Our company surveys mines, tunnels and damaged buildings, and builds its own field equipment. People should not walk into unsurveyed workings, and wheeled machines stop at rubble. We need a small four-rotor aircraft in a protective guard that maps such places by lidar, without a pilot in sight, and flies on after touching a wall.

It works in dark, dusty but dry air and travels on a vehicle's rack. It carries our existing 1.2 kg sensing set:

- lidar, 103.3 mm diameter by 71.7 mm, with a central 1/4-20 thread and two 4.06 mm holes 88.9 mm apart; it needs a clear view all round
- two depth cameras, 61 by 26 mm, two M3 holes 18 mm apart, looking up and down
- forward colour camera, 30 mm square, two M3 holes 20 mm apart
- computer board, 101.6 mm square, holes 90.4 by 95 mm
- inertial unit, 57 by 42 by 24 mm, and radio, 93 by 29 by 12 mm

Our workshop saws, turns, mills, routes, welds and prints. Regular suppliers do casting, moulding, composites, sheet metal, circuit boards and finishing.

| Need | Target or limit |
|---|---|
| Volume | 6 a year |
| Length, width, height | 900, 800, 400 mm at most |
| Take-off mass | 6.5 kg at most |
| Supply | 22.2 V, to suit our chargers |
| Hover power | about 1,100 W |
| Hover time | 10 minutes, a fifth of the charge left |
| Full thrust | at least 1.6 times the weight |
| Wall contact | 1 m/s, no damage, no blade touching |
| Stopping | by radio, and by hand without tools |
| Cost of the made pieces | 4,000 euros a craft, no tooling charge |

**Design reasoning**

**What a wall and ten minutes ask for**

Ten minutes at 1,100 W is 183 Wh, or 229 Wh with a fifth left in the pack. A six-cell 22.2 V pack of 11 Ah holds 244 Wh; 10 Ah would hold only 222. So I take 11 Ah: 1.4 kg, 152 × 86 × 55 mm.

I design to 5.2 kg, but aluminium and laminate bring my estimate to 5.7 kg before cables, so I work the loads with 5.7. At 1 m/s that is 2.9 J. For everything carried I assume a spring-like stop in 4.4 mm, which peaks at 1² / 0.0044, about 230 m/s², and puts 320 N on the pack.

**Where the blades go**

I choose 305 mm propellers. With 254 mm ones the rotors' power rises roughly in the ratio 305/254, and hover falls to some nine minutes.

A ball-shaped cage is the obvious guard. Rotor centres 330 mm apart lengthwise and 340 mm across put the outermost tips 389 mm from the middle, so the ball would be 780 mm high against a limit of 400. Instead, each side gets an upper and a lower rail, bowed round its two propellers. The blades turn between them.

Rotors above the frame would have to clear the sensor box, whose modules reach 71 mm from the centre line. With the same tip gap the craft becomes 830 mm wide. Hung below, the blades pass under the deck and the width is 698 mm. The frame above them costs about 8% of the thrust, by estimate.

**A frame of tubes**

Four radial arms would each carry 30 N at 237 mm. I prefer two lengthwise side tubes on two cross tubes, which shorten that lever to 105 mm. The side tubes also hold the legs, lamps, bumpers and upper rail ends.

A side tube is 12 mm with a 0.8 mm wall. Full thrust gives 30 × 105 = 3,150 N mm, about 55 MPa across its pin hole. The cross tubes, 10 × 1 mm, see about 70 MPa at their stop-pin holes, and about 130 if only the two rotors at one end pull. Carbon tubes would save about 150 g. I still take 7075-T6: it bears on a small pin in a thin wall, and a bent tube is cheap to replace.

The deck is 3 mm phenolic laminate, an insulator under the power board. Alone, as a cantilever from the rear cross tube, it would sag about 22 mm under the pack, 197 mm behind. Two 12 mm spine tubes below it bring that to about half a millimetre.

Bought clamp halves hold the tubes, in pairs or against milled seats. Friction alone would slip in a strike, so 2.5 mm pins locate the stations on the side tubes, and 2 mm pins stop the cross tubes sliding through the deck and rail clamps.

**Guard and legs**

The rails are 14 mm wide, the upper 6 mm thick and the lower 4 mm. Both are channels with a 0.8 mm web, solid for 6 mm round each screw. Their inner edge is 165 mm from the rotor axis and the tip is at 152.5, so 12.5 mm is free. Posts join the rails, with a lip outside each so that the screws do not take the blow alone. Nylon clips on the legs hold the lower rails' ends.

In front, rubber bumpers lead the lamps by 13 mm and the foremost camera by 50 mm. Two more at the tail lead the upper rails by 19 mm; with plain tube caps there, backing into a wall would be the harder strike. The side tubes run 10 mm past the rail clamps' pins, to clear the bumpers' 8 mm stems.

The legs are 10 mm tubes with rubber feet, 655 by 366 mm apart. They put the lower rail 72 mm above the ground.

**Drive**

Hover needs about 15 N and 0.27 N m per rotor at 7,600 rpm; full thrust needs 30 N and 0.52 N m. A 600 rpm/V outrunner gives 0.016 N m an ampere, so a 35 A controller limit allows 0.55 N m. It is rated 0.35 N m continuously, and no reducer is needed. Thrust pushes the bell toward the motor's base, and the motor up against the tube. The lidar's scan axis is sealed inside the bought unit.

Each motor hangs on a laminate plate under the side tube. An arched nylon shell in four quarters covers the electronics and ties the motor stations to the deck. It helps stiffness, but I count on the tubes for thrust.

**Sensors**

The payload is a box at the nose: printed front and rear frames, laminate sides and base, and an aluminium lidar plate on top. Its two reamed holes take the lidar's dowels. The arches stop at 251 mm and the lidar's window starts at 281 mm, so they stay below its horizontal view. Four silicone bushes of 35 N/mm under 1.6 kg give about 46 Hz, well below the rotors' 127 Hz in hover. Through-screws keep the box on if a bush tears.

The pack sits at the tail to balance the box. I estimate the centre of gravity within a few millimetres of the rotors' centre, to be checked on a balance.

**Making six a year**

No mould pays back over six craft, and that settles most processes. Tubes are sawn, and those that take pins are drilled in a jig. Laminate plates are routed, the lidar plate is laser-cut, and rails are laser-cut blanks pocketed on a router. Posts, leg brackets, saddles and blocks are milled; the bushes' sleeves are turned. Curved shells, clips and box frames are sintered PA12, whose powder supports the overhangs. The shell's feet may be 0.9 mm out after bonding, so they get 4.8 mm holes under washers. The power board is made to our drawing; the other electronics, motors, propellers, clamp halves and fasteners are bought.

**Wiring**

The pack's leads pass a 5 mm bullet plug, then a post that keeps the tug of unplugging off the solder, then the power board. Four controllers plug into the board. Their wires run along the cross and side tubes to the motors, held by ties. The arming button's wires run forward under the deck, held by tape. The drive path has no fuse, because a blown one would drop the craft. Payload, lamps and autopilot have fused branches. The payload's plug fits none of the 12 V ones beside it.

**Building and servicing**

Deck, spine and cross tubes come first, then side tubes, upper rails, legs, posts and lower rails. Electronics, motors and shell follow. The payload is built on the bench and bolted down whole; pack and propellers go on last. The shell has screws of its own, so a motor plate comes off without it. A propeller takes two screws.

**Against the brief**

The changes called for below are not yet in the model that follows. All of them hold up its release.

- Size: met. 812 × 698 × 334 mm over bumpers, rails and lidar, against 900 × 800 × 400, which leaves 88 mm for longer side tubes.
- Mass: not yet shown. I estimate 5.7 kg before cables and the changes called for, with 0.8 kg left for both, whose weight is to be worked out. It is over my own 5.2 kg aim; to be weighed.
- Supply: met, 22.2 V.
- Hover power: 4 × 0.27 N m at 7,600 rpm is 860 W at the shafts. With losses and electronics I estimate 50 A, or 1,110 W, before the weight of cables and changes raises it; to be flown.
- Hover time: 8.8 Ah / 50 A = 10.6 minutes. The cables' weight may use up that margin, and end bars and stronger rails add more, so weight must be saved elsewhere; a larger pack would raise the hover power. To be flown.
- Thrust: 4 × 30 N less 8% is 110 N against 56 N, about 1.9 once cables are added, and still 1.7 at the 6.5 kg limit, against 1.6 asked. So thin a margin on an assumed thrust coefficient and an estimated loss proves little; thrust must be measured on a stand before release.
- Wall contact: not yet met; to be tested once the guard is stronger. Met level, I estimate 310 MPa in the upper rail and 190 in the lower. Tilted 15°, the lower rail strikes first and reaches about 485 MPa, above the 470 or so guaranteed for 7075-T6 sheet, with 42 MPa in a rear clip. That is past the guard's limit: the lower rails and rear clips must be made stronger, by how much to be worked out. Whether the blades keep their 12.5 mm gap is part of the same test.
- Stopping: met by hand, open by radio. A radio kill channel stops the drives within its range, which must be measured underground and out of sight; if it falls short, the mesh radio must carry the kill too. By hand the arming button stops them, as it cuts the controllers' signals. It sits on the deck's tail behind the pack, seen from above 98 mm clear of the blades; in front of the pack it would be 17 mm from them, and a hand would reach in above turning blades. A flat wall meets the bumpers and the pack before it. The pack's plug also pulls out by hand, but above the blades, so only once they stand still.
- Sensing set: every unit has its place and its given holes. The clear view is only partly met: the lidar sees all round at its own level, but straight aft the cell alarm hides beams that dip by more than 8°, the pack those beyond 10° in a sector 14° wide, and the shell those beyond about 14°, as the upper depth camera does ahead. The pack's plug and leads lie low and hide nothing more; with the plug stood up at 45°, they would hide beams from 3° down. To clear the view, the alarm must come off the pack's top and the lidar stand higher, within the 66 mm left under the height limit; by how much is to be worked out.
- Volume and cost: no piece needs tooling. Cost not worked out; stock tube, bought clamps, aluminium in place of carbon, and printing serve it, but only quotes can show whether it keeps to 4,000 euros, and they are needed before release.
- Dark, and no pilot in sight: the lidar needs no light, and four 6 W lamps serve the colour camera. Their reach and the flight software are to be tested.
- Travel on a rack: not provided for. The craft needs a cradle that holds it by its side tubes, then a shake test in it.

These weak spots must go. Nose and tail are open between the side tubes, so a pillar there reaches the cameras, the deck's tail with the arming button, or the blades. A bar across each end must meet it first, on side tubes lengthened to make room for it; its strength and the cameras' view past it are to be worked out. The computer's air vents are unfiltered, so dust gets in. The inlets need filters, the box's other openings must be closed round their cables, and the cooling needs a test with both. The power board and autopilot, bare under a shell that is open below, and the two open converters on the box's sides need a protective coating, and the open motors a run in dust.

Full thrust draws up to 145 A through a plug rated 120 A continuously and 160 A for ten seconds, so it must stay brief. The motors' continuous torque allows only about 50 A × (0.35 / 0.27)^1.5 = 74 A, so I set the autopilot to cut the current to 70 A within ten seconds.

design.py (build123d, millimetres) builds the pieces and their assembly, and ends with product, the parts list, where each made piece names the folder of its shop programs. Its other words: bodies: what moves as one, the first standing still; joins: how the copies of a body hold; joints: a tree, each at 0 in the pose drawn; cables: drawn only; order: each copy with the way it comes from, and how far; show: about six seconds of the product at work; yearly: how many are made in a year; spec: the ratings, loads, sizes and flows of such a product; drives: what moves each axis; balances: it walks, flies, swims or balances; tolerances: datums, sizes and fits that matter, by piece. Part 1 of 3:

FILE: design.py
"""Collision-tolerant lidar quadrotor: nose toward -x, left side toward -y, feet on z = 0."""
import math

from build123d import *


# ---- Rotors
ROTOR_X, ROTOR_Y = 165, 170
PROP_D, PROP_HUB_D, PROP_HUB_T = 305, 20, 5
PROP_PCD, PROP_PILOT_D = 12, 4  # propeller seat: 4 mm pilot, two M3 on a 12 mm circle
PROP_WASHER_D, PROP_WASHER_T = 19, 1.5
# radius, chord, blade angle, thickness; 4.5 inch pitch
BLADE = [(7, 13, 0, 4.2), (20, 17, 5, 3.4), (35, 25, 17, 2.8), (55, 30, 18, 2.4), (80, 28, 13, 2), (105, 24, 10, 1.7), (128, 18, 8, 1.4), (144, 12, 7, 1.1), (PROP_D / 2, 5, 7, 0.8)]
MOTOR_D, MOTOR_BASE_H, MOTOR_RING_H, MOTOR_CAP_H, MOTOR_GAP = 35, 15, 15, 7, 1
MOTOR_PCD, MOTOR_FLANGE = 25, 6.5  # motor base: four M3 on a 25 mm circle
MOTOR_H = MOTOR_BASE_H + MOTOR_GAP + MOTOR_RING_H + MOTOR_CAP_H
STATOR_D, STATOR_BORE, SLOTS, POLES, AIR_GAP, MAGNET_T = 28, 14, 12, 14, 0.4, 1.8
SHAFT_D, BEARING_D, BEARING_W = 5, 11, 5  # bearing 685
BEARING_DEPTHS = (2, 27)
MOTOR_PLATE = (52, 26, 3)

# ---- Fastening. Every screw takes threadlocker and every nut is a plain one, so all of the torque goes into the preload:
# 0.25 N m (380 N) in metal, 0.15 N m in inserts and on nylon
M3, M3_CLEAR, M3_SUNK_HEAD = 3, 3.2, 6.72
INSERT_D, INSERT_L, INSERT_HOLE = 4, 6, 8
BOSS_D = 9
WASHER_D, WASHER_T = 7, 0.5
# Pins locate and clock every station on the side tubes: 0.02 tight in the station, 0.05 free in the tube's near wall
KEY_D, KEY_SEAT, KEY_CLEAR, KEY_PILOT, KEY_L, LONG_KEY_L = 2.5, 2.48, 2.55, 2.3, 6, 8

BIG_TUBE, SMALL_TUBE = 12, 10
TUBE_WALL, CROSS_WALL = 0.8, 1
SIDE_Z, SIDE_FRONT, SIDE_REAR = 151, -400, 380
CROSS_X, CROSS_LEN = 60, 654
TUBE_CAP_T, TUBE_CAP_STEM = 1, 4.5
BUMPER_D, BUMPER_T = 14, 16  # the bumpers lead the lamps by 13 and give 8 at most in a strike at 1 m/s
STOP_PIN_D, STOP_PIN_L, STOP_PIN_PLAY = 2, 14, 0.2
SPINE_Y, SPINE_FRONT, SPINE_LEN = 30, -282, 578
SPINE_CLAMP_X = (-276, -90, 90, 288)
CLAMP_W, CLAMP_GAP, CLAMP_CROWN, CLAMP_SCREW, CLAMP_EAR, CLAMP_CORNER = 8, 1, 2, 3, 3.5, 2
BIG_HALF, SMALL_HALF = BIG_TUBE / 2 + CLAMP_CROWN, SMALL_TUBE / 2 + CLAMP_CROWN
BIG_PITCH, SMALL_PITCH = BIG_TUBE + 2 * CLAMP_SCREW, SMALL_TUBE + 2 * CLAMP_SCREW
BIG_LEN, SMALL_LEN = BIG_PITCH + 2 * CLAMP_EAR, SMALL_PITCH + 2 * CLAMP_EAR
DECK_Z = SIDE_Z + BIG_HALF  # top of the deck, the upper rails and the side tubes' clamps
CROSS_Z = DECK_Z + SMALL_HALF
CROSS_BLOCK_WAIST = 4.5
MOTOR_CLAMP_PITCH = 40
SHELL_SCREW_IN, SADDLE_EAR = 17.5, 4.5  # the shell has screws of its own, inboard of the side tube
SHELL_HOLE = 4.8  # under washers, for the 0.9 by which a sintered and bonded shell may be off at its feet
MOTOR_Z = SIDE_Z - BIG_HALF - MOTOR_PLATE[2]

RAIL_W, RAIL_R, WAIST_R, RAIL_END_ANGLE = 14, 172, 400, 40
UPPER_RAIL_T, LOWER_RAIL_T, LOWER_RAIL_Z = 6, 4, 72
UPPER_RAIL_RUN, LOWER_RAIL_RUN = 114, 100
UPPER_FLANGE, LOWER_FLANGE, RAIL_WEB, RAIL_LAND = 2, 1.5, 0.8, 6  # the rails are channels, open below and solid round their screws
UPPER_RAIL_Z = DECK_Z - UPPER_RAIL_T
POST_ANGLE = math.degrees(math.asin(ROTOR_X / (RAIL_R + WAIST_R)))
WAIST_CENTRE = ROTOR_Y + (RAIL_R + WAIST_R) * math.cos(math.radians(POST_ANGLE))
RAIL_CLAMP_Y = WAIST_CENTRE - math.sqrt(WAIST_R**2 - CROSS_X**2)
POST_W, POST_ROUND, POST_ABOVE, POST_BELOW = 10, 3, 1.5, 4
POST_IN, POST_WEB, POST_OUT, POST_LIP, POST_PAD, POST_ROOT = -5, 6, 10.5, 7.3, 7, 2  # faces from the rail's middle line; a pad at each end
RAIL_PAD_LEN = 13

# ---- Legs
LEG_X, LEG_LEAN, LEG_SPLAY, LEG_LEN = 341, 5, 5, 122
FOOT_T, PLUG_STEM = 3, 8
FORK_PITCH, FORK_T, FORK_KNEE, FORK_CROTCH, FORK_ROOT = 30, 8, 12, 24, 4.5
SOCKET_W, SOCKET_TOP, SOCKET_NECK, SOCKET_END = 14, 22, (26, 32), 43
SOCKET_BORE, SOCKET_POINT, CAP_PLAY = 10.05, 3, 0.3
HIP_KEY_DEPTH, HIP_KEY_PILOT = 3.5, 4.2
SLIT = 1
COLLAR_D, COLLAR_H, EAR_REACH, EAR_T, EAR_SCREW = 16, 8, 14.5, 8, 10.5
FRONT_CLIP_Z, REAR_CLIP_Z, BEAK_W = 85, 80, 13
CLIP_ARM_W, CLIP_ARM_T = RAIL_W, 6  # section of the rear clip's arm
BEAK_NUB = (12, 5, 21)  # reach from the leg, diameter, height over the lower rail
# reach from the leg, height over the lower rail
BEAK_TOP = [(3, 12.5), (20, 13), (38, 9.5), (51, 2), (57, -6)]

ARM_WALL, ARM_FULLNESS = 1.1, 2.4
# x, inner y, outer y, lower edge, ridge; heights over the deck
ARM_ROWS = [(0, -20, 86, 24, 92), (20, -18, 87, 24, 91), (40, -11, 92, 24, 89), (60, 2, 105, 27, 85), (80, 22, 126, 29, 79), (100, 46, 149, 23, 71),
            (120, 71, 171, 10, 61), (140, 100, 184, 2, 48), (160, 129, 187, 2, 32), (178, 149, 186, 2, 17), (192, 160, 182, 2, 6)]
ARM_FOOT, ARM_FOOT_SHIFT, ARM_BOSS_H = (70, 41, 3), (2, -1.5), 8
ARM_SEAM, ARM_RIM, ARM_SOLID_FROM = 2.5, 8, 172
FOOT_WINDOW, FOOT_WINDOW_X = (20, 26), 160  # between the saddles, under the shell
ARM_COLUMN, ARM_COLUMN_D = (41, 68), 6
ARM_LIP, ARM_LIP_ROWS = 3, 3  # the lower edge flares out under the crown
PEG_D, PEG_L, PEG_PLAY = 4, 4, 0.3  # two pegs locate each seam while its adhesive cures
CROSS_PEGS, LONG_PEGS = [(30, 80), (74, 48)], [(12, 73), (41, 59)]  # y or x, and height over the deck
ARM_NOTCH = (32, 50)  # cable way between the arms: width, height over the deck

DECK_T, DECK_FRONT, DECK_REAR, DECK_HALF, DECK_BAY, DECK_TAPER, PLATE_CORNER = 3, -304, 300, 50, (76, 84), 26, 6
DECK_TAIL = (362, 14)  # a tongue behind the pack, for the arming button
DECK_SHOULDER, DECK_NOTCH = (-136, 58), (12, 50)  # wider at the rear isolators, and cut back behind the lower depth camera
DECK_CLAMP_Y = 72
# x, length, width
DECK_WINDOWS = [(-272, 22, 26), (-221, 68, 70), (-146, 68, 66), (-39, 36, 40), (0, 18, 60), (39, 36, 40), (114, 66, 26), (195, 38, 50), (263, 30, 40)]
DECK_SIDE_WINDOW, DECK_SIDE_WINDOW_AT = (30, 26), (49, 44)
SPINE_Z = DECK_Z - DECK_T - BIG_HALF

# ---- Battery
BATTERY, BATTERY_X = (152, 86, 55), 257
PAD, PAD_X = (100, 80, 2), 248  # 6,000 mm2 of it is stuck down: 480 N against the pack's 320 N in a strike
STRAP_X, STRAP_W, STRAP_T, STRAP_PEAK, STRAP_NOTCH = 240, 20, 1.2, 4, 24
BUCKLE, BUCKLE_Z = (26, 3, 10), 40  # on the right side
STOP_H, STOP_WALL, STOP_WING, STOP_PLAY, STOP_SCREW_Y = 8, 2.5, 16, 0.5, 42  # a cradle round the pack's front end
BATTERY_Z = DECK_Z + PAD[2]
ALARM, ALARM_X = (30, 24, 13), 313
PLUG, PLUG_AT, PLUG_PITCH, PLUG_SLOPE, PLUG_ROLL = (34, 20, 9), (130, 0, 211.3), 10, 20, 0  # EC5, laid low for the lidar's view aft

# ---- Centre electronics
STACK = 30.5  # autopilot hole pattern
SPACER_D, SPACER_H, PILLAR_H, PILLAR_TAP, PILLAR_CHAMFER = 6, 5, 20, 7.5, 0.3
BOARD, BOARD_CORNER = (88, 62, 1.6), 4
BOARD_Z = DECK_Z + SPACER_H
BOARD_TOP = BOARD_Z + BOARD[2]
BATTERY_PAD, BATTERY_LEAD_D = (36.5, 7), 5.5
LEAD_POST_X, LEAD_POST, LEAD_POST_SCREWS, LEAD_TONGUE, LEAD_Z, LEAD_TIE_W = 71.5, (9, 26), 17, 9, 196, 4.8
ESC, ESC_AT, ESC_PAD_Y, ESC_PAD_PITCH = (22, 42, 9), (19, 61), 26, 7.2
XT60, XT60_BEVEL, XT60_BASE, XT60_NOSE, XT60_WALL, XT60_PIN = (15.5, 8.1, 16), 2.6, 8, 7.5, 0.9, (4.3, 3)  # XT60
BATTERY_WIRE_HOLE, ESC_WIRE_HOLE, PAYLOAD_WIRE_HOLE, PAYLOAD_PAD_PITCH = 4.4, 4.5, 2.15, 6
PAYLOAD_PAD, LAMP_PAD, SENSE_PAD, BEC_PAD = (-36, -15), (-36, 0), (-36, 15), (38, 19.5)
# The autopilot floats on four foam pads of 0.25 N/mm: 38 Hz upright and 25 Hz sideways, a third of the rotors' 127 Hz in hover or less
DAMPER, DAMPER_OUT = (8, 8, 10), 14
AUTOPILOT, AUTOPILOT_SHELF = (40, 40, 11), (40, 40, 2)
AUTOPILOT_Z = BOARD_TOP + PILLAR_H + AUTOPILOT_SHELF[2] + DAMPER[2]
BEC, BEC_AT = (28, 18, 7), (118, 24)
RECEIVER, RECEIVER_AT = (28, 17, 6), (118, -24)
LAMP_DRIVER, LAMP_DRIVER_X = (28, 30, 8), -91
BUTTON_X, BUTTON_D = 350, 12

# ---- Payload; its datum is the front of the frame, on top of the base plate
PAYLOAD_X, PAYLOAD_LEN, PAYLOAD_W, PAYLOAD_H, PANEL_T = -298, 184, 108, 91, 2
# It stands on four silicone bushes of 35 N/mm (46 Hz), each round a sleeve and a through screw: in a strike they bottom after 2 to 3 mm and cannot tear off
BUSH_D, BUSH_H, BUSH_COLLAR, BUSH_RING_H, SLEEVE_D, SLEEVE_FLANGE, SLEEVE_CHAMFER, WIDE_WASHER_T = 14, 6.5, 9, 4, 5, 1.5, 0.3, 1
SLEEVE_LEN = SLEEVE_FLANGE + BUSH_H + DECK_T + BUSH_RING_H
PAYLOAD_Z = DECK_Z + BUSH_H + SLEEVE_FLANGE + PANEL_T
SIDE_FACE = PAYLOAD_W / 2 + PANEL_T
BLOCK, FRAME_WALL, ROOF_T = 10, 2.5, 1.5
NOSE_H, ROOF_RUN, SKIRT, SKIRT_RUN = 81, 44, 16, 96
ISOLATOR_U, ISOLATOR_Y = (BLOCK / 2, PAYLOAD_LEN - BLOCK / 2), (39, 45)
TOP_SCREW_U, TOP_SCREW_Y = (ROOF_RUN + BLOCK / 2 + 1, PAYLOAD_LEN - BLOCK / 2), 39
SIDE_SCREWS = [(BLOCK / 2, 14), (BLOCK / 2, 72), (PAYLOAD_LEN - BLOCK / 2, 14), (PAYLOAD_LEN - BLOCK / 2, 76)]
SIDE_WINDOWS = [(24, 47, 20, 50), (58, 34, 30, 18), (154, 36, 24, 36), (158, 74, 20, 18), (109, 38, 22, 24), (124, 74, 22, 16)]  # centre and size of the cable ways
SIDE_VENT = (105, 13, 50, 14)  # the computer blows out through the right one and draws through the left one and the nose
BULKHEAD_WINDOW, BASE_WINDOW = (62, 68), (140, 76)
LIDAR_PLATE_T, LIDAR_PLATE_OVER = 2.5, 2
LIDAR_OPENING_D, LIDAR_BRIDGE = 92, 18  # the plate is open under the lidar, but for a bridge with its screw and dowels
LIDAR_X, LIDAR_D, LIDAR_BASE_H, LIDAR_WINDOW_H, LIDAR_CAP_H = -165, 103.3, 18.8, 38.1, 14.8
LIDAR_SCREW_D, LIDAR_SCREW_CLEAR, LIDAR_PINS, PIN_D, PIN_L, PIN_OUT = 6.35, 6.6, 88.9, 3.97, 7.9, 5  # 1/4-20 UNC and two 5/32 inch dowels
LIDAR_THREAD, LIDAR_SCREW_L, PIN_HOLE = 7.1, 7.9, 3.94  # the dowels' holes are reamed a thousandth of an inch under
LIDAR_PIN_BORE, PIN_POSITION = 4.06, 0.08  # the lidar's own holes, 0.16 inch; the zone in which each of the plate's lies
LIDAR_Z = PAYLOAD_Z + PAYLOAD_H + LIDAR_PLATE_T
LIDAR_U = LIDAR_X - PAYLOAD_X
IMU, IMU_U, IMU_SCREW_U, IMU_SCREWS = (57, 42, 24), 90, 70, 30
COMPUTER, COMPUTER_HOLES, COMPUTER_U, COMPUTER_PORTS = 101.6, (90.4, 95), 103, 16  # NUC board
FIN_PITCH, FIN_COUNT, FIN_RUN = 4, 13, 40
RJ45, RJ45_JACK, RJ45_OUT = (11.7, 8, 13), (16, 14, 14), 16  # RJ45: width, height and depth of the plug's nose and of its jack
USB, USB_BODY, BARREL, BARREL_BODY = (12, 4.5, 9), (13, 7, 17), (5.5, 9.5), (9, 14)  # USB-A and a 5.5 x 2.5 barrel plug
USB_Y, BARREL_Y, NETWORK_Y, PORT_W = (-28, -13, 2, 17), 31, (-8, -24), 11  # on the computer
INTERFACE_JACK, LIDAR_JACK, RADIO_JACK = (-5, 18), (8.5, 18), (34, 0)  # on the backs of these units, through the panel's windows
DEPTH_D, DEPTH_H, DEPTH_OUT, DEPTH_SCREWS, DEPTH_THREAD, DEPTH_GLASS, DEPTH_VENT = 61, 26, 37, 18, 4, (55, 1), (6, 20, 2.5)
CAMERA, CAMERA_W, CAMERA_SCREWS, LENS_D, HOOD_D, LENS_REACH = 30, 33.5, 20, 26, 34, 60
SHELF_OFF, SHELF_T, SHELF_W, SHELF_SCREWS = 17.5, 3, 54, 44
RADIO, RADIO_AT, MODULE_SCREWS = (93, 29, 12), (124, 74), 36
CONVERTER, CONVERTER_AT = (50, 36, 6), (109, 37)
COVER, COVER_AT, COVER_WALL, COVER_SCREWS, COVER_NOTCH_W = (46, 64, 11), (58, 16), 1.5, (34, 12.5), -21
INTERFACE, LIDAR_SOCKET = (26, 56, 7), (9, 12)
RED_PLUG, RED_PLUG_Y = (22, 9, 10), -80
SUPPLY_PLUG, SUPPLY_PLUG_AT = (22, 13, 8), (-143, 229, 77)  # T plug; x, z, slope
RED_PLUGS = [(-172, 224, -20), (-196, 233, -20)]
TERMINAL, TERMINAL_AT = (11, 13, 9), (49, 64)

TIE_W, TIE_T, PHASE_TIE_X, LAMP_TIE_X, CROSS_TIE_Y = 2.5, 1, 96, (-228, -284), 118

# ---- Lamps
LAMP_X, LAMP_W, LAMP_T, LAMP_NOSE, LAMP_FACE, LAMP_TILT = -377, 22, 22, 7.5, 22, 25
LAMP_SLOTS, LAMP_SLOT_W, LAMP_BORE, LAMP_SET_X = [(10.5, 15), (16.5, 9), (22, 11)], 3, 12.2, 8  # height and depth of the slots between the fins
LED_D, LED_T, LED_DOME, LED_SCREWS, LED_TAP = 21, 1.6, 11, 16, 5.5

LOW = (Align.CENTER, Align.CENTER, Align.MIN)
HIGH = (Align.CENTER, Align.CENTER, Align.MAX)
CORNERS = [(-1, -1), (-1, 1), (1, 1), (1, -1)]  # front left, front right, rear right, rear left
SIDES = (-1, 1)


def sin(degrees):
    return math.sin(math.radians(degrees))


def cos(degrees):
    return math.cos(math.radians(degrees))


def rail_point(angle, run=0.0):
    """On the rail's middle line: at that angle round the rotor, then run along the tangent."""
    return (ROTOR_X + RAIL_R * cos(angle) + run * sin(angle), ROTOR_Y + RAIL_R * sin(angle) - run * cos(angle))


POST_AT = rail_point(90 + POST_ANGLE)
UPPER_RAIL_END = rail_point(RAIL_END_ANGLE, UPPER_RAIL_RUN)
LOWER_RAIL_END = rail_point(RAIL_END_ANGLE, LOWER_RAIL_RUN)
RAIL_PAD_Y = UPPER_RAIL_END[1] - ROTOR_Y
LEG_UP = Vector(sin(LEG_LEAN), -cos(LEG_LEAN) * sin(LEG_SPLAY), cos(LEG_LEAN) * cos(LEG_SPLAY))
LEG_REACH = (SIDE_Z - SMALL_TUBE / 2 * math.sqrt(1 - LEG_UP.Z**2)) / LEG_UP.Z
LEG_SEAT = LEG_REACH - FOOT_T - LEG_LEN
LAMP_H = LAMP_NOSE + LAMP_FACE * cos(LAMP_TILT)


def leg_point(z):
    """The rear right leg's axis at that height."""
    return Vector(LEG_X, ROTOR_Y, SIDE_Z) - LEG_UP * ((SIDE_Z - z) / LEG_UP.Z)


def facing(origin, way, x_dir=None):
    """A place whose z points that way."""
    return Plane(origin=origin, x_dir=x_dir, z_dir=way).location


def bore(places, d, depth):
    """Flat-bottomed holes, down the z of each place."""
    with Locations(*places):
        Cylinder(d / 2, depth, align=HIGH, mode=Mode.SUBTRACT)


# ======== Tube frame
def tube(d, length, wall=TUBE_WALL):
    with BuildPart() as part:
        with BuildSketch():
            Circle(d / 2)
            Circle(d / 2 - wall, mode=Mode.SUBTRACT)
        extrude(amount=length)
    return part.part


MOTOR_CLAMP_X = [ROTOR_X + c * MOTOR_CLAMP_PITCH / 2 for c in SIDES]
# x, and the angle from the top toward the inside, of the pins of cross block, motor saddles, leg bracket and rail clamp
SIDE_KEYS = [(CROSS_X, 0), *[(x, 0) for x in MOTOR_CLAMP_X], *[(LEG_X + c * FORK_PITCH / 2, 180 + LEG_SPLAY) for c in SIDES], (UPPER_RAIL_END[0], 180)]


def tube_hole(d, along, angle):
    """On a tube's outside, whose x is up."""
    return Rot(0, 0, angle) * facing((d / 2, 0, along), (1, 0, 0))


SIDE_TUBE_HOLES = [tube_hole(BIG_TUBE, a * x - SIDE_FRONT, angle) for x, angle in SIDE_KEYS for a in SIDES]
CROSS_TUBE_HOLES = [tube_hole(SMALL_TUBE, CROSS_LEN / 2 + b * ROTOR_Y, 180) for b in SIDES]


def make_side_tube():
    """The right one; the legs' splay makes it handed."""
    with BuildPart() as part:
        add(tube(BIG_TUBE, SIDE_REAR - SIDE_FRONT))
        bore(SIDE_TUBE_HOLES, KEY_CLEAR, BIG_TUBE / 2)
    return part.part


def make_mirrored_side_tube():
    return mirrored(make_side_tube(), Plane.XZ)


def make_spine_tube():
    return tube(BIG_TUBE, SPINE_LEN)


STOP_PIN_Y = [b * (y - (CLAMP_W + STOP_PIN_D) / 2 - STOP_PIN_PLAY) for b in SIDES for y in (DECK_CLAMP_Y, RAIL_CLAMP_Y)]


def make_cross_tube():
    """A pin inboard of each rail clamp and deck clamp passes a wall strike on; friction alone would slip."""
    with BuildPart() as part:
        add(tube(SMALL_TUBE, CROSS_LEN, CROSS_WALL))
        with Locations(*[(0, 0, CROSS_LEN / 2 + y) for y in STOP_PIN_Y]):
            Cylinder(STOP_PIN_D / 2, 2 * SMALL_TUBE, rotation=(0, 90, 0), mode=Mode.SUBTRACT)
        bore(CROSS_TUBE_HOLES, KEY_CLEAR, SMALL_TUBE / 2)
    return part.part


def make_leg():
    return tube(SMALL_TUBE, LEG_LEN)


def clamp_half(d, half, length, pitch):
    """Half of a stock split clamp over a tube along x; the halves stand CLAMP_GAP apart, so the screws squeeze."""
    with BuildPart() as part:
        with BuildSketch(Plane.XY.offset(CLAMP_GAP / 2)):
            RectangleRounded(CLAMP_W, length, CLAMP_CORNER)
            with GridLocations(0, pitch, 1, 2):
                Circle(M3_CLEAR / 2, mode=Mode.SUBTRACT)
        extrude(amount=half - CLAMP_GAP / 2)
        Cylinder(d / 2, 2 * CLAMP_W, rotation=(0, 90, 0), mode=Mode.SUBTRACT)
    return part.part


def make_big_clamp():
    return clamp_half(BIG_TUBE, BIG_HALF, BIG_LEN, BIG_PITCH)


def make_small_clamp():
    return clamp_half(SMALL_TUBE, SMALL_HALF, SMALL_LEN, SMALL_PITCH)


def cross_block_plan():
    with BuildSketch() as plan:
        RectangleRounded(CLAMP_W, BIG_LEN, CLAMP_CORNER / 2)
        RectangleRounded(SMALL_LEN, CLAMP_W, CLAMP_CORNER / 2)
        fillet(plan.vertices().sort_by_distance((0, 0, 0))[:4], CROSS_BLOCK_WAIST)
    return plan.sketch


def make_cross_block():
    """Lies between a side tube (along x) and the cross tube over it; a clamp half is screwed to each face, and one pin enters both tubes."""
    rise = CROSS_Z - SIDE_Z
    with BuildPart() as part:
        with BuildSketch(Plane.XY.offset(CLAMP_GAP / 2)):
            add(cross_block_plan())
            with GridLocations(0, BIG_PITCH, 1, 2):
                Circle(M3 / 2, mode=Mode.SUBTRACT)
            with GridLocations(SMALL_PITCH, 0, 2, 1):
                Circle(M3 / 2, mode=Mode.SUBTRACT)
            Circle(KEY_SEAT / 2, mode=Mode.SUBTRACT)
        extrude(amount=rise - CLAMP_GAP)
        Cylinder(BIG_TUBE / 2, 2 * SMALL_LEN, rotation=(0, 90, 0), mode=Mode.SUBTRACT)
        with Locations((0, 0, rise)):
            Cylinder(SMALL_TUBE / 2, 2 * BIG_LEN, rotation=(90, 0, 0), mode=Mode.SUBTRACT)
    return part.part


def make_rail_clamp():
    """Lower clamp half with an outboard pad, on which the upper rail ends."""
    pad_end = RAIL_PAD_Y + RAIL_PAD_LEN / 2
    with BuildPart() as part:
        with BuildSketch(Plane.XY.offset(-BIG_HALF)):
            with Locations((0, (pad_end - BIG_LEN / 2) / 2)):
                RectangleRounded(CLAMP_W, pad_end + BIG_LEN / 2, CLAMP_CORNER)
            with GridLocations(0, BIG_PITCH, 1, 2):
                Circle(M3_CLEAR / 2, mode=Mode.SUBTRACT)
            with Locations((0, RAIL_PAD_Y)):
                Circle(M3 / 2, mode=Mode.SUBTRACT)
            Circle(KEY_SEAT / 2, mode=Mode.SUBTRACT)
        extrude(amount=UPPER_RAIL_Z - SIDE_Z + BIG_HALF)
        with Locations((0, pad_end - RAIL_PAD_LEN, -CLAMP_GAP / 2)):
            Box(2 * CLAMP_W, 2 * BIG_LEN, BIG_HALF, align=(Align.CENTER, Align.MAX, Align.MIN), mode=Mode.SUBTRACT)
        Cylinder(BIG_TUBE / 2, 2 * CLAMP_W, rotation=(0, 90, 0), mode=Mode.SUBTRACT)
    return part.part


def make_motor_saddle():
    """Upper clamp half, tapped for the motor plate's screws, with an inboard ear for the shell's screw."""
    ear = SHELL_SCREW_IN + SADDLE_EAR
    with BuildPart() as part:
        with BuildSketch(Plane.XY.offset(CLAMP_GAP / 2)):
            with Locations((0, (BIG_LEN / 2 - ear) / 2)):
                RectangleRounded(CLAMP_W, BIG_LEN / 2 + ear, CLAMP_CORNER)
            with GridLocations(0, BIG_PITCH, 1, 2):
                Circle(M3 / 2, mode=Mode.SUBTRACT)
            with Locations((0, -SHELL_SCREW_IN)):
                Circle(SHELL_HOLE / 2, mode=Mode.SUBTRACT)
            Circle(KEY_SEAT / 2, mode=Mode.SUBTRACT)
        extrude(amount=BIG_HALF - CLAMP_GAP / 2)
        Cylinder(BIG_TUBE / 2, 2 * CLAMP_W, rotation=(0, 90, 0), mode=Mode.SUBTRACT)
    return part.part


SHELL_SCREWS = [(x, ROTOR_Y - SHELL_SCREW_IN) for x in MOTOR_CLAMP_X]
MOTOR_SCREWS = [(a * MOTOR_PCD / 2 * cos(45), b * MOTOR_PCD / 2 * sin(45)) for a, b in CORNERS]
STATION_SCREWS = [(a * MOTOR_CLAMP_PITCH / 2, b * BIG_PITCH / 2) for a, b in CORNERS]


def make_motor_plate():
    with BuildPart() as part:
        with BuildSketch() as plan:
            RectangleRounded(*MOTOR_PLATE[:2], PLATE_CORNER)
            Circle(MOTOR_D / 2)
            fillet([v for v in plan.vertices() if abs(math.hypot(v.X, v.Y) - MOTOR_D / 2) < 0.01], 3)
            Circle(BEARING_D / 2, mode=Mode.SUBTRACT)
            with Locations(*MOTOR_SCREWS, *STATION_SCREWS):
                Circle(M3_CLEAR / 2, mode=Mode.SUBTRACT)
        extrude(amount=MOTOR_PLATE[2])
    return part.part


DECK_CROSS_SCREWS = [(a * CROSS_X + c * SMALL_PITCH / 2, b * DECK_CLAMP_Y) for a, b in CORNERS for c in SIDES]
DECK_SPINE_SCREWS = [(x, b * SPINE_Y + c * BIG_PITCH / 2) for x in SPINE_CLAMP_X for b in SIDES for c in SIDES]
STACK_HOLES = [(a * STACK / 2, b * STACK / 2) for a, b in CORNERS]
COLUMNS = [(a * ARM_COLUMN[0], b * ARM_COLUMN[1]) for a, b in CORNERS]
ISOLATORS = [(u, b * y) for u, y in zip(ISOLATOR_U, ISOLATOR_Y) for b in SIDES]
DECK_ISOLATORS = [(PAYLOAD_X + u, y) for u, y in ISOLATORS]
STOP_SCREW_X = BATTERY[0] / 2 + STOP_PLAY + BOSS_D / 2
DECK_STOP_SCREWS = [(BATTERY_X - STOP_SCREW_X, b * STOP_SCREW_Y) for b in SIDES]
DECK_POST_SCREWS = [(LEAD_POST_X, b * LEAD_POST_SCREWS / 2) for b in SIDES]


def make_deck():
    bay_end = DECK_BAY[0] + DECK_TAPER
    half = [DECK_TAIL, (DECK_REAR, DECK_TAIL[1]), (DECK_REAR, DECK_HALF), (bay_end, DECK_HALF), DECK_BAY, (-DECK_BAY[0], DECK_BAY[1]), (-bay_end, DECK_SHOULDER[1]), DECK_SHOULDER, (DECK_SHOULDER[0] - BLOCK, DECK_HALF),
            (DECK_FRONT, DECK_HALF), (DECK_FRONT, DECK_NOTCH[1] / 2), (DECK_FRONT + DECK_NOTCH[0], DECK_NOTCH[1] / 2 - DECK_NOTCH[0])]
    with BuildPart() as part:
        with BuildSketch() as plan:
            Polygon(*half, *[(x, -y) for x, y in reversed(half)], align=None)
            fillet(plan.vertices(), PLATE_CORNER)
            for x, length, width in DECK_WINDOWS:
                with Locations((x, 0)):
                    RectangleRounded(length, width, PLATE_CORNER, mode=Mode.SUBTRACT)
            with Locations(*[(a * DECK_SIDE_WINDOW_AT[0], b * DECK_SIDE_WINDOW_AT[1]) for a, b in CORNERS]):
                RectangleRounded(*DECK_SIDE_WINDOW, PLATE_CORNER, mode=Mode.SUBTRACT)
            with Locations(*[(STRAP_X, b * DECK_HALF) for b in SIDES]):
                RectangleRounded(STRAP_NOTCH, 2 * DECK_HALF - BATTERY[1], 2, mode=Mode.SUBTRACT)
            with Locations((BUTTON_X, 0)):
                Circle(BUTTON_D / 2 + 0.1, mode=Mode.SUBTRACT)
            with Locations(*DECK_ISOLATORS):
                Circle(BUSH_COLLAR / 2, mode=Mode.SUBTRACT)
            with Locations(*COLUMNS):
                Circle(SHELL_HOLE / 2, mode=Mode.SUBTRACT)
            with Locations(*DECK_CROSS_SCREWS, *STACK_HOLES, *DECK_STOP_SCREWS, *DECK_POST_SCREWS):
                Circle(M3_CLEAR / 2, mode=Mode.SUBTRACT)
        extrude(amount=DECK_T)
        with Locations(*[(*p, DECK_T) for p in DECK_SPINE_SCREWS]):  # sunk, so that no head meets the battery
            CounterSinkHole(M3_CLEAR / 2, M3_SUNK_HEAD / 2, DECK_T, 90)
    return part.part


# ======== Guard and legs
RAIL_CLAMP_SCREWS = [(a * CROSS_X + c * SMALL_PITCH / 2, RAIL_CLAMP_Y) for a in SIDES for c in SIDES]


def waist_point(x):
    return (x, WAIST_CENTRE - math.sqrt(WAIST_R**2 - x**2))


def rail(thickness, flange, run, clamped):
    """A bow round two rotors: straight ends, an arc round each propeller and a shallow waist. Its pockets open toward +z; it is fitted with them downward."""
    end, knee = rail_point(RAIL_END_ANGLE, run), rail_point(RAIL_END_ANGLE)
    width = RAIL_W - 2 * flange
    clear = RAIL_LAND + width / 2
    inner, outer = (CROSS_X + c * (SMALL_PITCH / 2 + clear) for c in SIDES)
    waist_ends = [clear - POST_AT[0], *([-outer, -inner, inner, outer] if clamped else []), POST_AT[0] - clear]
    with BuildPart() as part:
        with BuildSketch():
            with BuildLine() as middle:
                for a in SIDES:
                    Line((a * end[0], end[1]), (a * knee[0], knee[1]))
                    RadiusArc((a * knee[0], knee[1]), (a * POST_AT[0], POST_AT[1]), -a * RAIL_R)
                ThreePointArc((-POST_AT[0], POST_AT[1]), waist_point(0), POST_AT)
            SlotArc(middle.wire(), RAIL_W)
            with Locations(*[(a * x, y) for x, y in (end, POST_AT) for a in SIDES], *(RAIL_CLAMP_SCREWS if clamped else [])):
                Circle(M3_CLEAR / 2, mode=Mode.SUBTRACT)
        extrude(amount=thickness)
        with BuildSketch(Plane.XY.offset(RAIL_WEB)):
            with BuildLine() as long_way:
                Line(rail_point(RAIL_END_ANGLE, run - clear), knee)
                RadiusArc(knee, rail_point(90 + POST_ANGLE - math.degrees(clear / RAIL_R)), -RAIL_R)
            SlotArc(long_way.wire(), width)
            mirror(about=Plane.YZ)
            for x0, x1 in zip(waist_ends[::2], waist_ends[1::2]):
                with BuildLine() as short_way:
                    RadiusArc(waist_point(x0), waist_point(x1), -WAIST_R)
                SlotArc(short_way.wire(), width)
        extrude(amount=thickness, dir=(0, 0, 1), mode=Mode.SUBTRACT)
    return part.part


def make_upper_rail():
    return rail(UPPER_RAIL_T, UPPER_FLANGE, UPPER_RAIL_RUN, clamped=True)


def make_lower_rail():
    return rail(LOWER_RAIL_T, LOWER_FLANGE, LOWER_RAIL_RUN, clamped=False)


POST_H = UPPER_RAIL_Z - LOWER_RAIL_Z - LOWER_RAIL_T
POST_FOOT, POST_TOP = -LOWER_RAIL_T - POST_BELOW, POST_H + UPPER_RAIL_T + POST_ABOVE
POST_HOLES = [facing((0, 0, 0), (0, 0, -1)), Pos(0, 0, POST_H)]


def make_guard_post():
    """Stands between the rails on two tapped pads, with a lip outside each rail; +y is outboard."""
    with BuildPart() as part:
        with BuildSketch(Plane.YZ) as side:
            Polygon((POST_OUT, POST_FOOT), (POST_OUT, POST_TOP), (POST_LIP, POST_TOP), (POST_LIP, POST_H), (POST_IN, POST_H), (POST_IN, POST_H - POST_PAD), (POST_WEB, POST_H - POST_PAD),
                    (POST_WEB, POST_PAD), (POST_IN, POST_PAD), (POST_IN, 0), (POST_LIP, 0), (POST_LIP, POST_FOOT), align=None)
            fillet(side.vertices().group_by(Axis.X)[1], POST_ROOT)
        extrude(amount=POST_W / 2, both=True)
        fillet(part.edges().filter_by(Axis.Z).group_by(Axis.Y)[-1], POST_ROUND)
        bore(POST_HOLES, M3, POST_PAD)
    return part.part


LEG_FRAME = Rot(0, LEG_LEAN, 0)
LEG_CAP = LEG_FRAME * Pos(0, 0, CLAMP_W / 2 - SOCKET_END) * facing((0, 0, 0), (0, -1, 0), (0, 0, 1))
SOCKET_HOLES = [LEG_CAP * Pos(0, c * SMALL_PITCH / 2, 0) for c in SIDES]
CAP_SEAT = SOCKET_END - CLAMP_W - CAP_PLAY
HIP_KEYS = [Pos(c * FORK_PITCH / 2, 0, -BIG_TUBE / 2) for c in SIDES]
HIP_HOLES = [Pos(a * FORK_PITCH / 2, b * BIG_PITCH / 2, 0) for a, b in CORNERS]


def fork_point(across, down):
    """In the fork's plane: across the leg, and down it from the side tube."""
    point = (LEG_FRAME * Pos(across, 0, -down)).position
    return point.X, point.Z


def fork_outline():
    inner, outer = (FORK_PITCH / 2 + c * CLAMP_W / 2 for c in SIDES)
    sides = [[(c * inner, -FORK_KNEE), (c * inner, -CLAMP_GAP / 2), (c * outer, -CLAMP_GAP / 2), (c * outer, 1 - FORK_KNEE), *[fork_point(c * SOCKET_W / 2, down) for down in SOCKET_NECK],
              fork_point(c * SMALL_LEN / 2, SOCKET_END - CLAMP_W), fork_point(c * SMALL_LEN / 2, SOCKET_END)] for c in SIDES]
    hollows = [fork_point(0, FORK_CROTCH), *[side[k] for side in sides for k in (0, 4, 5)]]
    with BuildSketch() as outline:
        Polygon(hollows[0], *sides[0], *reversed(sides[1]), align=None)
        fillet([v for v in outline.vertices() if any(math.dist((v.X, v.Y), p) < 0.01 for p in hollows)], FORK_ROOT)
        fillet(outline.vertices().sort_by(Axis.Y)[:2], CLAMP_CORNER)
    return outline.sketch


def make_leg_bracket():
    """A fork with two pinned and tapped saddles under the side tube, and a socket in which a clamp half squeezes the leg."""
    with BuildPart() as part:
        with BuildSketch(Plane.XZ):
            add(fork_outline())
        extrude(amount=BIG_LEN / 2, both=True)
        for thickness, top, bottom in ((FORK_T, [(c * FORK_PITCH, -BIG_HALF) for c in SIDES], SOCKET_TOP), (SOCKET_W, [fork_point(c * FORK_PITCH, SOCKET_TOP) for c in SIDES], 2 * SOCKET_END)):
            for b in SIDES:
                with BuildSketch(Plane.XZ.offset(b * thickness / 2)):
                    Polygon(*top, *[fork_point(-c * FORK_PITCH, bottom) for c in SIDES], align=None)
                extrude(amount=BIG_LEN, dir=(0, -b, 0), mode=Mode.SUBTRACT)
        Cylinder(BIG_TUBE / 2, 2 * FORK_PITCH, rotation=(0, 90, 0), mode=Mode.SUBTRACT)
        bore(HIP_HOLES, M3, BIG_HALF)
        bore(HIP_KEYS, KEY_PILOT, HIP_KEY_PILOT)
        bore([key * Pos(0, 0, 1) for key in HIP_KEYS], KEY_SEAT, HIP_KEY_DEPTH + 1)
        with BuildSketch(Plane(LEG_FRAME * Rot(90, 0, 0))):
            Polygon((0, -SOCKET_END), (SOCKET_BORE / 2, -SOCKET_END), (SOCKET_BORE / 2, -LEG_SEAT), (0, SOCKET_POINT - LEG_SEAT), align=None)
        revolve(axis=Axis((0, 0, 0), Plane(LEG_FRAME).z_dir), mode=Mode.SUBTRACT)
        with Locations(LEG_FRAME * Pos(0, CLAMP_GAP / 2, -CAP_SEAT)):
            Box(2 * SMALL_LEN, SOCKET_W, 2 * CLAMP_W, align=(Align.CENTER, Align.MAX, Align.MAX), mode=Mode.SUBTRACT)
        bore(SOCKET_HOLES, M3, SOCKET_W)
    return part.part


def clip_frames(z):
    """For a rear right clip whose origin is on the leg at that height: the collar (its ears inboard) and the rail's screw."""
    screw = Vector(*LOWER_RAIL_END, LOWER_RAIL_Z + LOWER_RAIL_T) - leg_point(z)
    return facing((0, 0, 0), LEG_UP, Vector(1, 0, 0).cross(LEG_UP)), screw


def clip(z, beak):
    """A pinch collar on the leg, with an arm that lies on the lower rail's end."""
    collar, screw = clip_frames(z)
    reach = math.hypot(screw.X, screw.Y)
    arm = Plane(origin=(0, 0, screw.Z), x_dir=(screw.X, screw.Y, 0), z_dir=(0, 0, 1))
    with BuildPart() as part:
        if beak:
            hook = reach + RAIL_W / 2 + 1.5
            with BuildSketch(Plane(arm.location * Rot(90, 0, 0))):
                with BuildLine():
                    Spline(*BEAK_TOP)
                    Polyline(BEAK_TOP[-1], (hook + 6, BEAK_TOP[-1][1] - 1), (hook, 0), (reach - RAIL_W / 2 - 3, 0), (14, 6), (BEAK_TOP[0][0], 6), BEAK_TOP[0])
                make_face()
            extrude(amount=BEAK_W / 2, both=True)
            chamfer(part.edges().filter_by(GeomType.BSPLINE), 1.5)
            with Locations(arm.location * Pos(BEAK_NUB[0], 0, BEAK_NUB[2])):
                Cylinder(BEAK_NUB[1] / 2, BEAK_NUB[2] / 2, align=HIGH)
            fillet(part.edges().group_by(Axis.Z)[-1], BEAK_NUB[1] / 3)
        else:
            with BuildSketch(arm):
                with Locations((reach / 2, 0)):
                    SlotCenterToCenter(reach, CLIP_ARM_W)
            extrude(amount=CLIP_ARM_T)
        with BuildSketch(Plane(collar)):
            Circle(COLLAR_D / 2)
            Rectangle(EAR_REACH, EAR_T, align=(Align.MIN, Align.CENTER))
        extrude(amount=COLLAR_H / 2, both=True)
        with Locations(collar):
            Cylinder(SMALL_TUBE / 2, 3 * COLLAR_H, mode=Mode.SUBTRACT)
            Box(2 * EAR_REACH, SLIT, 3 * COLLAR_H, align=(Align.MIN, Align.CENTER, Align.CENTER), mode=Mode.SUBTRACT)
        with Locations(collar * Pos(EAR_SCREW, 0, 0) * Rot(90, 0, 0)):
            Cylinder(M3_CLEAR / 2, EAR_T + 1, mode=Mode.SUBTRACT)
        bore([facing(screw, (0, 0, -1))], INSERT_D, INSERT_L + 0.5)
    return part.part


def mirrored(shape, plane):
    with BuildPart() as part:
        add(shape)
        mirror(about=plane, mode=Mode.REPLACE)
    return part.part


def make_front_left_clip():
    return clip(FRONT_CLIP_Z, beak=True)


def make_front_right_clip():
    return mirrored(make_front_left_clip(), Plane.XZ)


def make_rear_right_clip():
    return clip(REAR_CLIP_Z, beak=False)


def make_rear_left_clip():
    return mirrored(make_rear_right_clip(), Plane.XZ)


# ======== Arms
def arch(y0, y1, z0, z1):
    """An arm's section: a full arch over a straight base."""
    turns = [180 * k / 12 for k in range(13)]
    power = 2 / ARM_FULLNESS
    points = [((y0 + y1) / 2 + (y1 - y0) / 2 * math.copysign(abs(cos(t)) ** power, cos(t)), z0 + (z1 - z0) * abs(round(sin(t), 9)) ** power) for t in turns]
    with BuildSketch() as section:
        with BuildLine():
            add(Edge.make_spline([Vector(*p) for p in points], parameters=list(range(13))))
            Line(points[-1], points[0])
        make_face()
    return section.face()


def arm_body(wall):
    """The arm's outside, or with a wall the room in it, which is open below; it runs on past the seam so that the halves meet smoothly."""
    rows = [(-r[0], *r[1:]) for r in ARM_ROWS[2:0:-1]] + ARM_ROWS
    sections = []
    for k, (x, *sizes) in enumerate(rows[:-1] if wall else rows):
        before, after = rows[max(k - 1, 0)], rows[min(k + 1, len(rows) - 1)]
        inner, outer, _, top = (wall * math.hypot(1, (b - a) / (after[0] - before[0])) for a, b in zip(before[1:], after[1:]))
        sections.append(Plane.YZ.offset(x) * arch(sizes[0] + inner, sizes[1] - outer, sizes[2] - wall, sizes[3] - top))
    with BuildPart() as part:
        loft(sections)
    return part.part


def shell_quarter():
    """A quarter of the arched shell, from the crown to the foot over a motor; origin at the deck's centre."""
    corner = (Align.MIN, Align.MIN, Align.CENTER)
    _, y0, y1, edge, ridge = ARM_ROWS[0]
    foot_x, foot_y = ROTOR_X + ARM_FOOT_SHIFT[0], ROTOR_Y + ARM_FOOT_SHIFT[1]
    with BuildPart() as room:
        add(arm_body(ARM_WALL))
        with Locations((ARM_SEAM, ARM_SEAM)):
            Box(ARM_SOLID_FROM - ARM_SEAM, 2 * ROTOR_Y, 4 * ridge, align=corner, mode=Mode.INTERSECT)
        with Locations(ARM_COLUMN):
            Cylinder(ARM_COLUMN_D / 2, 2 * ridge, align=LOW, mode=Mode.SUBTRACT)
        with Locations((foot_x - ARM_FOOT[0] / 2 + PLATE_CORNER, ROTOR_Y - SHELL_SCREW_IN - 1.5)):
            Box(ARM_FOOT[0], ARM_WALL, 4 * ridge, align=corner, mode=Mode.SUBTRACT)
    with BuildPart() as part:
        add(arm_body(0))
        Box(2 * ROTOR_X, 2 * ROTOR_Y, 4 * ridge, align=corner, mode=Mode.INTERSECT)
        add(room.part, mode=Mode.SUBTRACT)
        # the seams keep a rim for the adhesive
        with BuildSketch(Plane.YZ.offset(-1)):
            with Locations((0, edge - 1)):
                RectangleRounded(2 * (y1 - ARM_RIM - 6), 2 * (ridge - edge - 2 * ARM_RIM - 4), 40)
        extrude(amount=ARM_SEAM + 2, mode=Mode.SUBTRACT)
        with BuildSketch(Plane.XZ.offset(1)):
            with Locations((0, edge - 1)):
                RectangleRounded(2 * ARM_COLUMN[0], 2 * (ridge - edge - 2 * ARM_RIM - 8), 30)
        extrude(amount=-ARM_SEAM - 2, mode=Mode.SUBTRACT)
        with BuildSketch(Plane.YZ.offset(ARM_SEAM + 2)):
            RectangleRounded(ARM_NOTCH[0], 2 * ARM_NOTCH[1], ARM_RIM)
        extrude(amount=ROTOR_X / 2, mode=Mode.SUBTRACT)
        with BuildSketch(Plane.XY.offset(edge - 0.3)):
            inner, outer = ([(row[0], row[2] + out) for row in ARM_ROWS[:ARM_LIP_ROWS]] for out in (-2 * ARM_WALL, ARM_LIP))
            with BuildLine():
                ThreePointArc(*inner)
                ThreePointArc(*outer)
                for k in (0, -1):
                    Line(inner[k], outer[k])
            make_face()
        extrude(amount=ARM_WALL + 0.3, dir=(0, 0, 1))
        with Locations(ARM_COLUMN):
            Cylinder(BOSS_D / 2, BLOCK, align=LOW)
            Cylinder(ARM_COLUMN_D / 2, edge + ARM_RIM, align=LOW)
        with Locations((*ARM_COLUMN, BLOCK)):
            Cone(BOSS_D / 2, ARM_COLUMN_D / 2, BLOCK / 2, align=LOW)
        with BuildSketch():
            with Locations((foot_x, foot_y)):
                RectangleRounded(*ARM_FOOT[:2], PLATE_CORNER)
            with Locations((FOOT_WINDOW_X, foot_y)):
                RectangleRounded(*FOOT_WINDOW, PLATE_CORNER / 2, mode=Mode.SUBTRACT)
        extrude(amount=ARM_FOOT[2])
        with Locations(*SHELL_SCREWS):
            Cylinder(BOSS_D / 2, ARM_BOSS_H, align=LOW)
        bore([facing((*p, 0), (0, 0, -1)) for p in SHELL_SCREWS], INSERT_D, ARM_BOSS_H - 1)
        bore([facing((*ARM_COLUMN, 0), (0, 0, -1))], INSERT_D, INSERT_HOLE)
    return part.part


PEGS = [*[facing((0, y, z), (-1, 0, 0)) for y, z in CROSS_PEGS], *[facing((x, 0, z), (0, -1, 0)) for x, z in LONG_PEGS]]


def make_arm():
    """Its pegs enter both neighbours."""
    with BuildPart() as part:
        add(shell_quarter())
        with Locations(*PEGS):
            Cylinder(PEG_D / 2, PEG_L)
        with Locations(*[peg * Pos(0, 0, PEG_L / 2) for peg in PEGS]):
            Cone(PEG_D / 2, PEG_D / 4, PEG_L / 2, align=LOW)
    return part.part


def make_mirrored_arm():
    with BuildPart() as part:
        add(shell_quarter())
        bore(PEGS, PEG_D + PEG_PLAY, PEG_L + 1)
        mirror(about=Plane.XZ, mode=Mode.REPLACE)
    return part.part


# ======== Payload frame
TOP_SCREWS = [(u, b * TOP_SCREW_Y) for u in TOP_SCREW_U for b in SIDES]
SHELF_HOLES = [(b * SHELF_SCREWS / 2, CAMERA_W + c * (SHELF_OFF - BLOCK / 2 + 1)) for c in SIDES for b in SIDES]
CAMERA_HOLES = [(b * CAMERA_SCREWS / 2, CAMERA_W) for b in SIDES]
COMPUTER_SCREWS = [(COMPUTER_U + a * COMPUTER_HOLES[0] / 2, b * COMPUTER_HOLES[1] / 2) for a, b in CORNERS]
MODULE_HOLES = [(u + a * MODULE_SCREWS / 2, w) for u, w in (RADIO_AT, CONVERTER_AT) for a in SIDES]
COVER_HOLES = [(a * COVER_SCREWS[0] / 2, w) for a in SIDES for w in (0, -COVER_SCREWS[1])]
BASE_SCREWS = [(u, 0) for u in ISOLATOR_U]


def frame_inserts(end):
    """The inserts of the nose (0) or the bulkhead (1): under it, on top and in its sides."""
    return [facing((*BASE_SCREWS[end], 0), (0, 0, -1))] + [place for b in SIDES for place in (
        facing((ISOLATOR_U[end], b * ISOLATOR_Y[end], 0), (0, 0, -1)),
        Pos(TOP_SCREW_U[end], b * TOP_SCREW_Y, PAYLOAD_H),
        *[facing((u, b * PAYLOAD_W / 2, w), (0, b, 0)) for u, w in SIDE_SCREWS[2 * end:2 * end + 2]])]


def corner_blocks(u, lower, upper):
    """Blocks for the inserts, at both sides of the frame between two heights."""
    for b in SIDES:
        with Locations((u, b * (PAYLOAD_W / 2 - BLOCK), lower)):
            Box(BLOCK, 2 * BLOCK, upper - lower, align=LOW)


def make_nose():
    """The payload's front wall, which carries the cameras, and the sloping roof up to the lidar plate."""
    top = PAYLOAD_H + LIDAR_PLATE_T
    ledge = TOP_SCREW_U[0] + BLOCK / 2
    with BuildPart() as part:
        with BuildSketch(Plane.XZ):
            Polygon((0, 0), (FRAME_WALL, 0), (FRAME_WALL, NOSE_H - ROOF_T), (ROOF_RUN - 12, PAYLOAD_H - ROOF_T - 1), (ledge, PAYLOAD_H - ROOF_T - 1), (ledge, PAYLOAD_H),
                    (ROOF_RUN - 0.5, PAYLOAD_H), (ROOF_RUN - 0.5, top), (0, NOSE_H), align=None)
        extrude(amount=PAYLOAD_W / 2, both=True)
        corner_blocks(ISOLATOR_U[0], 0, 2 * BLOCK)
        with Locations(BASE_SCREWS[0]):
            Box(BLOCK, BLOCK, BLOCK, align=LOW)
        corner_blocks(ISOLATOR_U[0], SIDE_SCREWS[1][1] - BLOCK / 2, NOSE_H - 0.5)
        corner_blocks(TOP_SCREW_U[0], PAYLOAD_H - BLOCK, PAYLOAD_H)
        bore(frame_inserts(0), INSERT_D, INSERT_HOLE)
        bore([facing((0, y, w), (-1, 0, 0)) for y, w in SHELF_HOLES + CAMERA_HOLES], M3_CLEAR, FRAME_WALL)
        with BuildSketch(Plane.YZ):  # air inlets beside the cameras
            with Locations(*[(b * y, CAMERA_W + 8) for y in (33, 40, 47) for b in SIDES]):
                SlotOverall(36, 4, rotation=90)
        extrude(amount=FRAME_WALL, mode=Mode.SUBTRACT)
    return part.part


def make_bulkhead():
    """The payload's rear frame; air and cables pass through its window."""
    with BuildPart() as part:
        with BuildSketch(Plane.YZ.offset(PAYLOAD_LEN)):
            with Locations((0, PAYLOAD_H / 2)):
                Rectangle(PAYLOAD_W, PAYLOAD_H)
                RectangleRounded(*BULKHEAD_WINDOW, PLATE_CORNER, mode=Mode.SUBTRACT)
        extrude(amount=-FRAME_WALL)
        corner_blocks(ISOLATOR_U[1], 0, 2 * BLOCK)
        with Locations(BASE_SCREWS[1]):
            Box(BLOCK, BLOCK, BLOCK, align=LOW)
        corner_blocks(ISOLATOR_U[1], PAYLOAD_H - 2 * BLOCK, PAYLOAD_H)
        bore(frame_inserts(1), INSERT_D, INSERT_HOLE)
    return part.part


def make_payload_base():
    with BuildPart() as part:
        with BuildSketch():
            with Locations((PAYLOAD_LEN / 2, 0)):
                RectangleRounded(PAYLOAD_LEN, PAYLOAD_W - 0.4, 2)
                RectangleRounded(*BASE_WINDOW, PLATE_CORNER, mode=Mode.SUBTRACT)
            with Locations(*ISOLATORS, *BASE_SCREWS, *COMPUTER_SCREWS):
                Circle(M3_CLEAR / 2, mode=Mode.SUBTRACT)
        extrude(amount=PANEL_T)
    return part.part

def make_side_panel():
    slope_end = ROOF_RUN * (PAYLOAD_H - NOSE_H) / (PAYLOAD_H + LIDAR_PLATE_T - NOSE_H)
    with BuildPart() as part:
        with BuildSketch() as plan:
            Polygon((0, -SKIRT), (SKIRT_RUN, -SKIRT), (SKIRT_RUN + SKIRT, -PANEL_T), (PAYLOAD_LEN, -PANEL_T), (PAYLOAD_LEN, PAYLOAD_H), (slope_end, PAYLOAD_H), (0, NOSE_H), align=None)
            fillet(plan.vertices(), 3)
            for u, w, length, height in [*SIDE_WINDOWS, SIDE_VENT]:
                with Locations((u, w)):
                    RectangleRounded(length, height, 2.5, mode=Mode.SUBTRACT)
            with Locations(*SIDE_SCREWS, *MODULE_HOLES, *[(COVER_AT[0] + u, COVER_AT[1] + w) for u, w in COVER_HOLES]):
                Circle(M3_CLEAR / 2, mode=Mode.SUBTRACT)
        extrude(amount=PANEL_T)
    return part.part


LIDAR_PIN_HOLES = [(LIDAR_U, b * LIDAR_PINS / 2) for b in SIDES]
IMU_HOLES = [(IMU_SCREW_U, b * IMU_SCREWS / 2) for b in SIDES]


def make_lidar_plate():
    end = PAYLOAD_LEN + LIDAR_PLATE_OVER
    with BuildSketch() as windows:
        Circle(LIDAR_OPENING_D / 2)
        Rectangle(LIDAR_BRIDGE, LIDAR_D, mode=Mode.SUBTRACT)
        fillet(windows.vertices().filter_by(lambda v: abs(v.Y) > 1), PLATE_CORNER)
    with BuildPart() as part:
        with BuildSketch():
            with Locations(((ROOF_RUN + end) / 2, 0)):
                RectangleRounded(end - ROOF_RUN, 2 * SIDE_FACE, 3)
            with Locations((LIDAR_U, 0)):
                add(windows.sketch, mode=Mode.SUBTRACT)
                Circle(LIDAR_SCREW_CLEAR / 2, mode=Mode.SUBTRACT)
            with Locations(*LIDAR_PIN_HOLES):
                Circle(PIN_HOLE / 2, mode=Mode.SUBTRACT)
            with Locations(*TOP_SCREWS, *IMU_HOLES):
                Circle(M3_CLEAR / 2, mode=Mode.SUBTRACT)
        extrude(amount=LIDAR_PLATE_T)
    return part.part


SHELF_INSERTS = [facing((0, b * SHELF_SCREWS / 2, 1 - BLOCK / 2), (1, 0, 0)) for b in SIDES]


def make_camera_shelf():
    """Stands out from the nose toward -x; a depth camera is screwed to its top."""
    with BuildPart() as part:
        with BuildSketch() as plan:
            Polygon((0, -SHELF_W / 2), (0, SHELF_W / 2), (-BLOCK, SHELF_W / 2), (-DEPTH_OUT - 8, 14), (-DEPTH_OUT - 8, -14), (-BLOCK, -SHELF_W / 2), align=None)
            fillet(plan.vertices().group_by(Axis.X)[0], PLATE_CORNER)
            with Locations(*[(-DEPTH_OUT, b * DEPTH_SCREWS / 2) for b in SIDES]):
                Circle(M3_CLEAR / 2, mode=Mode.SUBTRACT)
        extrude(amount=SHELF_T)
        with Locations(*[(-BLOCK / 2, b * SHELF_SCREWS / 2) for b in SIDES]):
            Box(BLOCK, BLOCK, BLOCK - 1, align=HIGH)
        bore(SHELF_INSERTS, INSERT_D, INSERT_HOLE)
    return part.part


def make_interface_cover():
    """Covers the lidar's interface board on the left panel; the supply comes in through the notch."""
    length, height, depth = COVER
    with BuildPart() as part:
        with BuildSketch():
            RectangleRounded(length, height, 4)
        extrude(amount=depth)
        chamfer(part.edges().group_by(Axis.Z)[-1], 0.8)
        with BuildSketch():
            RectangleRounded(length - 2 * COVER_WALL, height - 2 * COVER_WALL, 4 - COVER_WALL)
            with Locations(*COVER_HOLES):
                Circle(3.5, mode=Mode.SUBTRACT)
        extrude(amount=depth - COVER_WALL, mode=Mode.SUBTRACT)
        with Locations((-length / 2, COVER_NOTCH_W, 0)):
            Box(3 * COVER_WALL, 8, depth - 3, align=LOW, mode=Mode.SUBTRACT)
        bore([Pos(u, w, depth) for u, w in COVER_HOLES], M3_CLEAR, depth)
    return part.part


# ======== Lamps, small turned and cut pieces, power board
LED_SEATS = [facing((-LAMP_T + LAMP_FACE / 2 * sin(LAMP_TILT), 0, c * (LAMP_NOSE + LAMP_FACE / 2 * cos(LAMP_TILT))), (-cos(LAMP_TILT), 0, c * sin(LAMP_TILT)), (0, 1, 0)) for c in SIDES]
LED_HOLES = [seat * Pos(b * LED_SCREWS / 2, 0, 0) for seat in LED_SEATS for b in SIDES]
LAMP_SHOULDER = -LAMP_T + LAMP_FACE * sin(LAMP_TILT)
LAMP_GABLE = [(0, -LAMP_H), (0, LAMP_H), (LAMP_SHOULDER, LAMP_H), (-LAMP_T, LAMP_NOSE), (-LAMP_T, -LAMP_NOSE), (LAMP_SHOULDER, -LAMP_H)]
LAMP_SET_SCREW = facing((-LAMP_SET_X, LAMP_W / 2, 0), (0, 1, 0))


def make_lamp_body():
    """A finned heat sink on the side tube's front end; one face looks up and one down."""
    with BuildPart() as part:
        with BuildSketch(Plane.XZ):
            Polygon(*LAMP_GABLE, align=None)
            for z, depth in LAMP_SLOTS:
                with Locations((0, z), (0, -z)):
                    Rectangle(2 * depth, LAMP_SLOT_W, mode=Mode.SUBTRACT)
        extrude(amount=LAMP_W / 2, both=True)
        bore([facing((0, 0, 0), (1, 0, 0))], LAMP_BORE, LAMP_T)
        bore([LAMP_SET_SCREW], 4, LAMP_W / 2)
        bore(LED_HOLES, 2.5, LED_TAP)
        bore(LED_HOLES, 2.05, LED_TAP + 1)
    return part.part


def make_spacer():
    with BuildPart() as part:
        Cylinder(SPACER_D / 2, SPACER_H, align=LOW)
        bore([Pos(0, 0, SPACER_H)], M3_CLEAR, SPACER_H)
    return part.part


def make_pillar():
    """A stock standoff, which carries the autopilot's shelf over the power board."""
    with BuildPart() as part:
        Cylinder(SPACER_D / 2, PILLAR_H, align=LOW)
        chamfer(part.edges().filter_by(GeomType.CIRCLE), PILLAR_CHAMFER)
        bore([Pos(0, 0, PILLAR_H)], 2.5, PILLAR_H)
        bore([Pos(0, 0, PILLAR_H), Rot(180, 0, 0)], M3, PILLAR_TAP)
    return part.part


def make_autopilot_shelf():
    with BuildPart() as part:
        with BuildSketch():
            RectangleRounded(*AUTOPILOT_SHELF[:2], BOARD_CORNER)
            RectangleRounded(DAMPER_OUT, DAMPER_OUT, BOARD_CORNER, mode=Mode.SUBTRACT)
            with Locations(*STACK_HOLES):
                Circle(M3_CLEAR / 2, mode=Mode.SUBTRACT)
        extrude(amount=AUTOPILOT_SHELF[2])
    return part.part


def make_isolator_sleeve():
    """The through screw draws its flange against the payload's base; its length sets the bush's squeeze."""
    with BuildPart() as part:
        Cylinder(BUSH_D / 2, SLEEVE_FLANGE, align=LOW)
        Cylinder(SLEEVE_D / 2, SLEEVE_LEN, align=LOW)
        chamfer(part.edges().group_by(Axis.Z)[-1], SLEEVE_CHAMFER)
        bore([Pos(0, 0, SLEEVE_LEN)], M3_CLEAR, SLEEVE_LEN)
    return part.part


STOP_INSERTS = [facing((STOP_SCREW_X, b * STOP_SCREW_Y, 0), (0, 0, -1)) for b in SIDES]
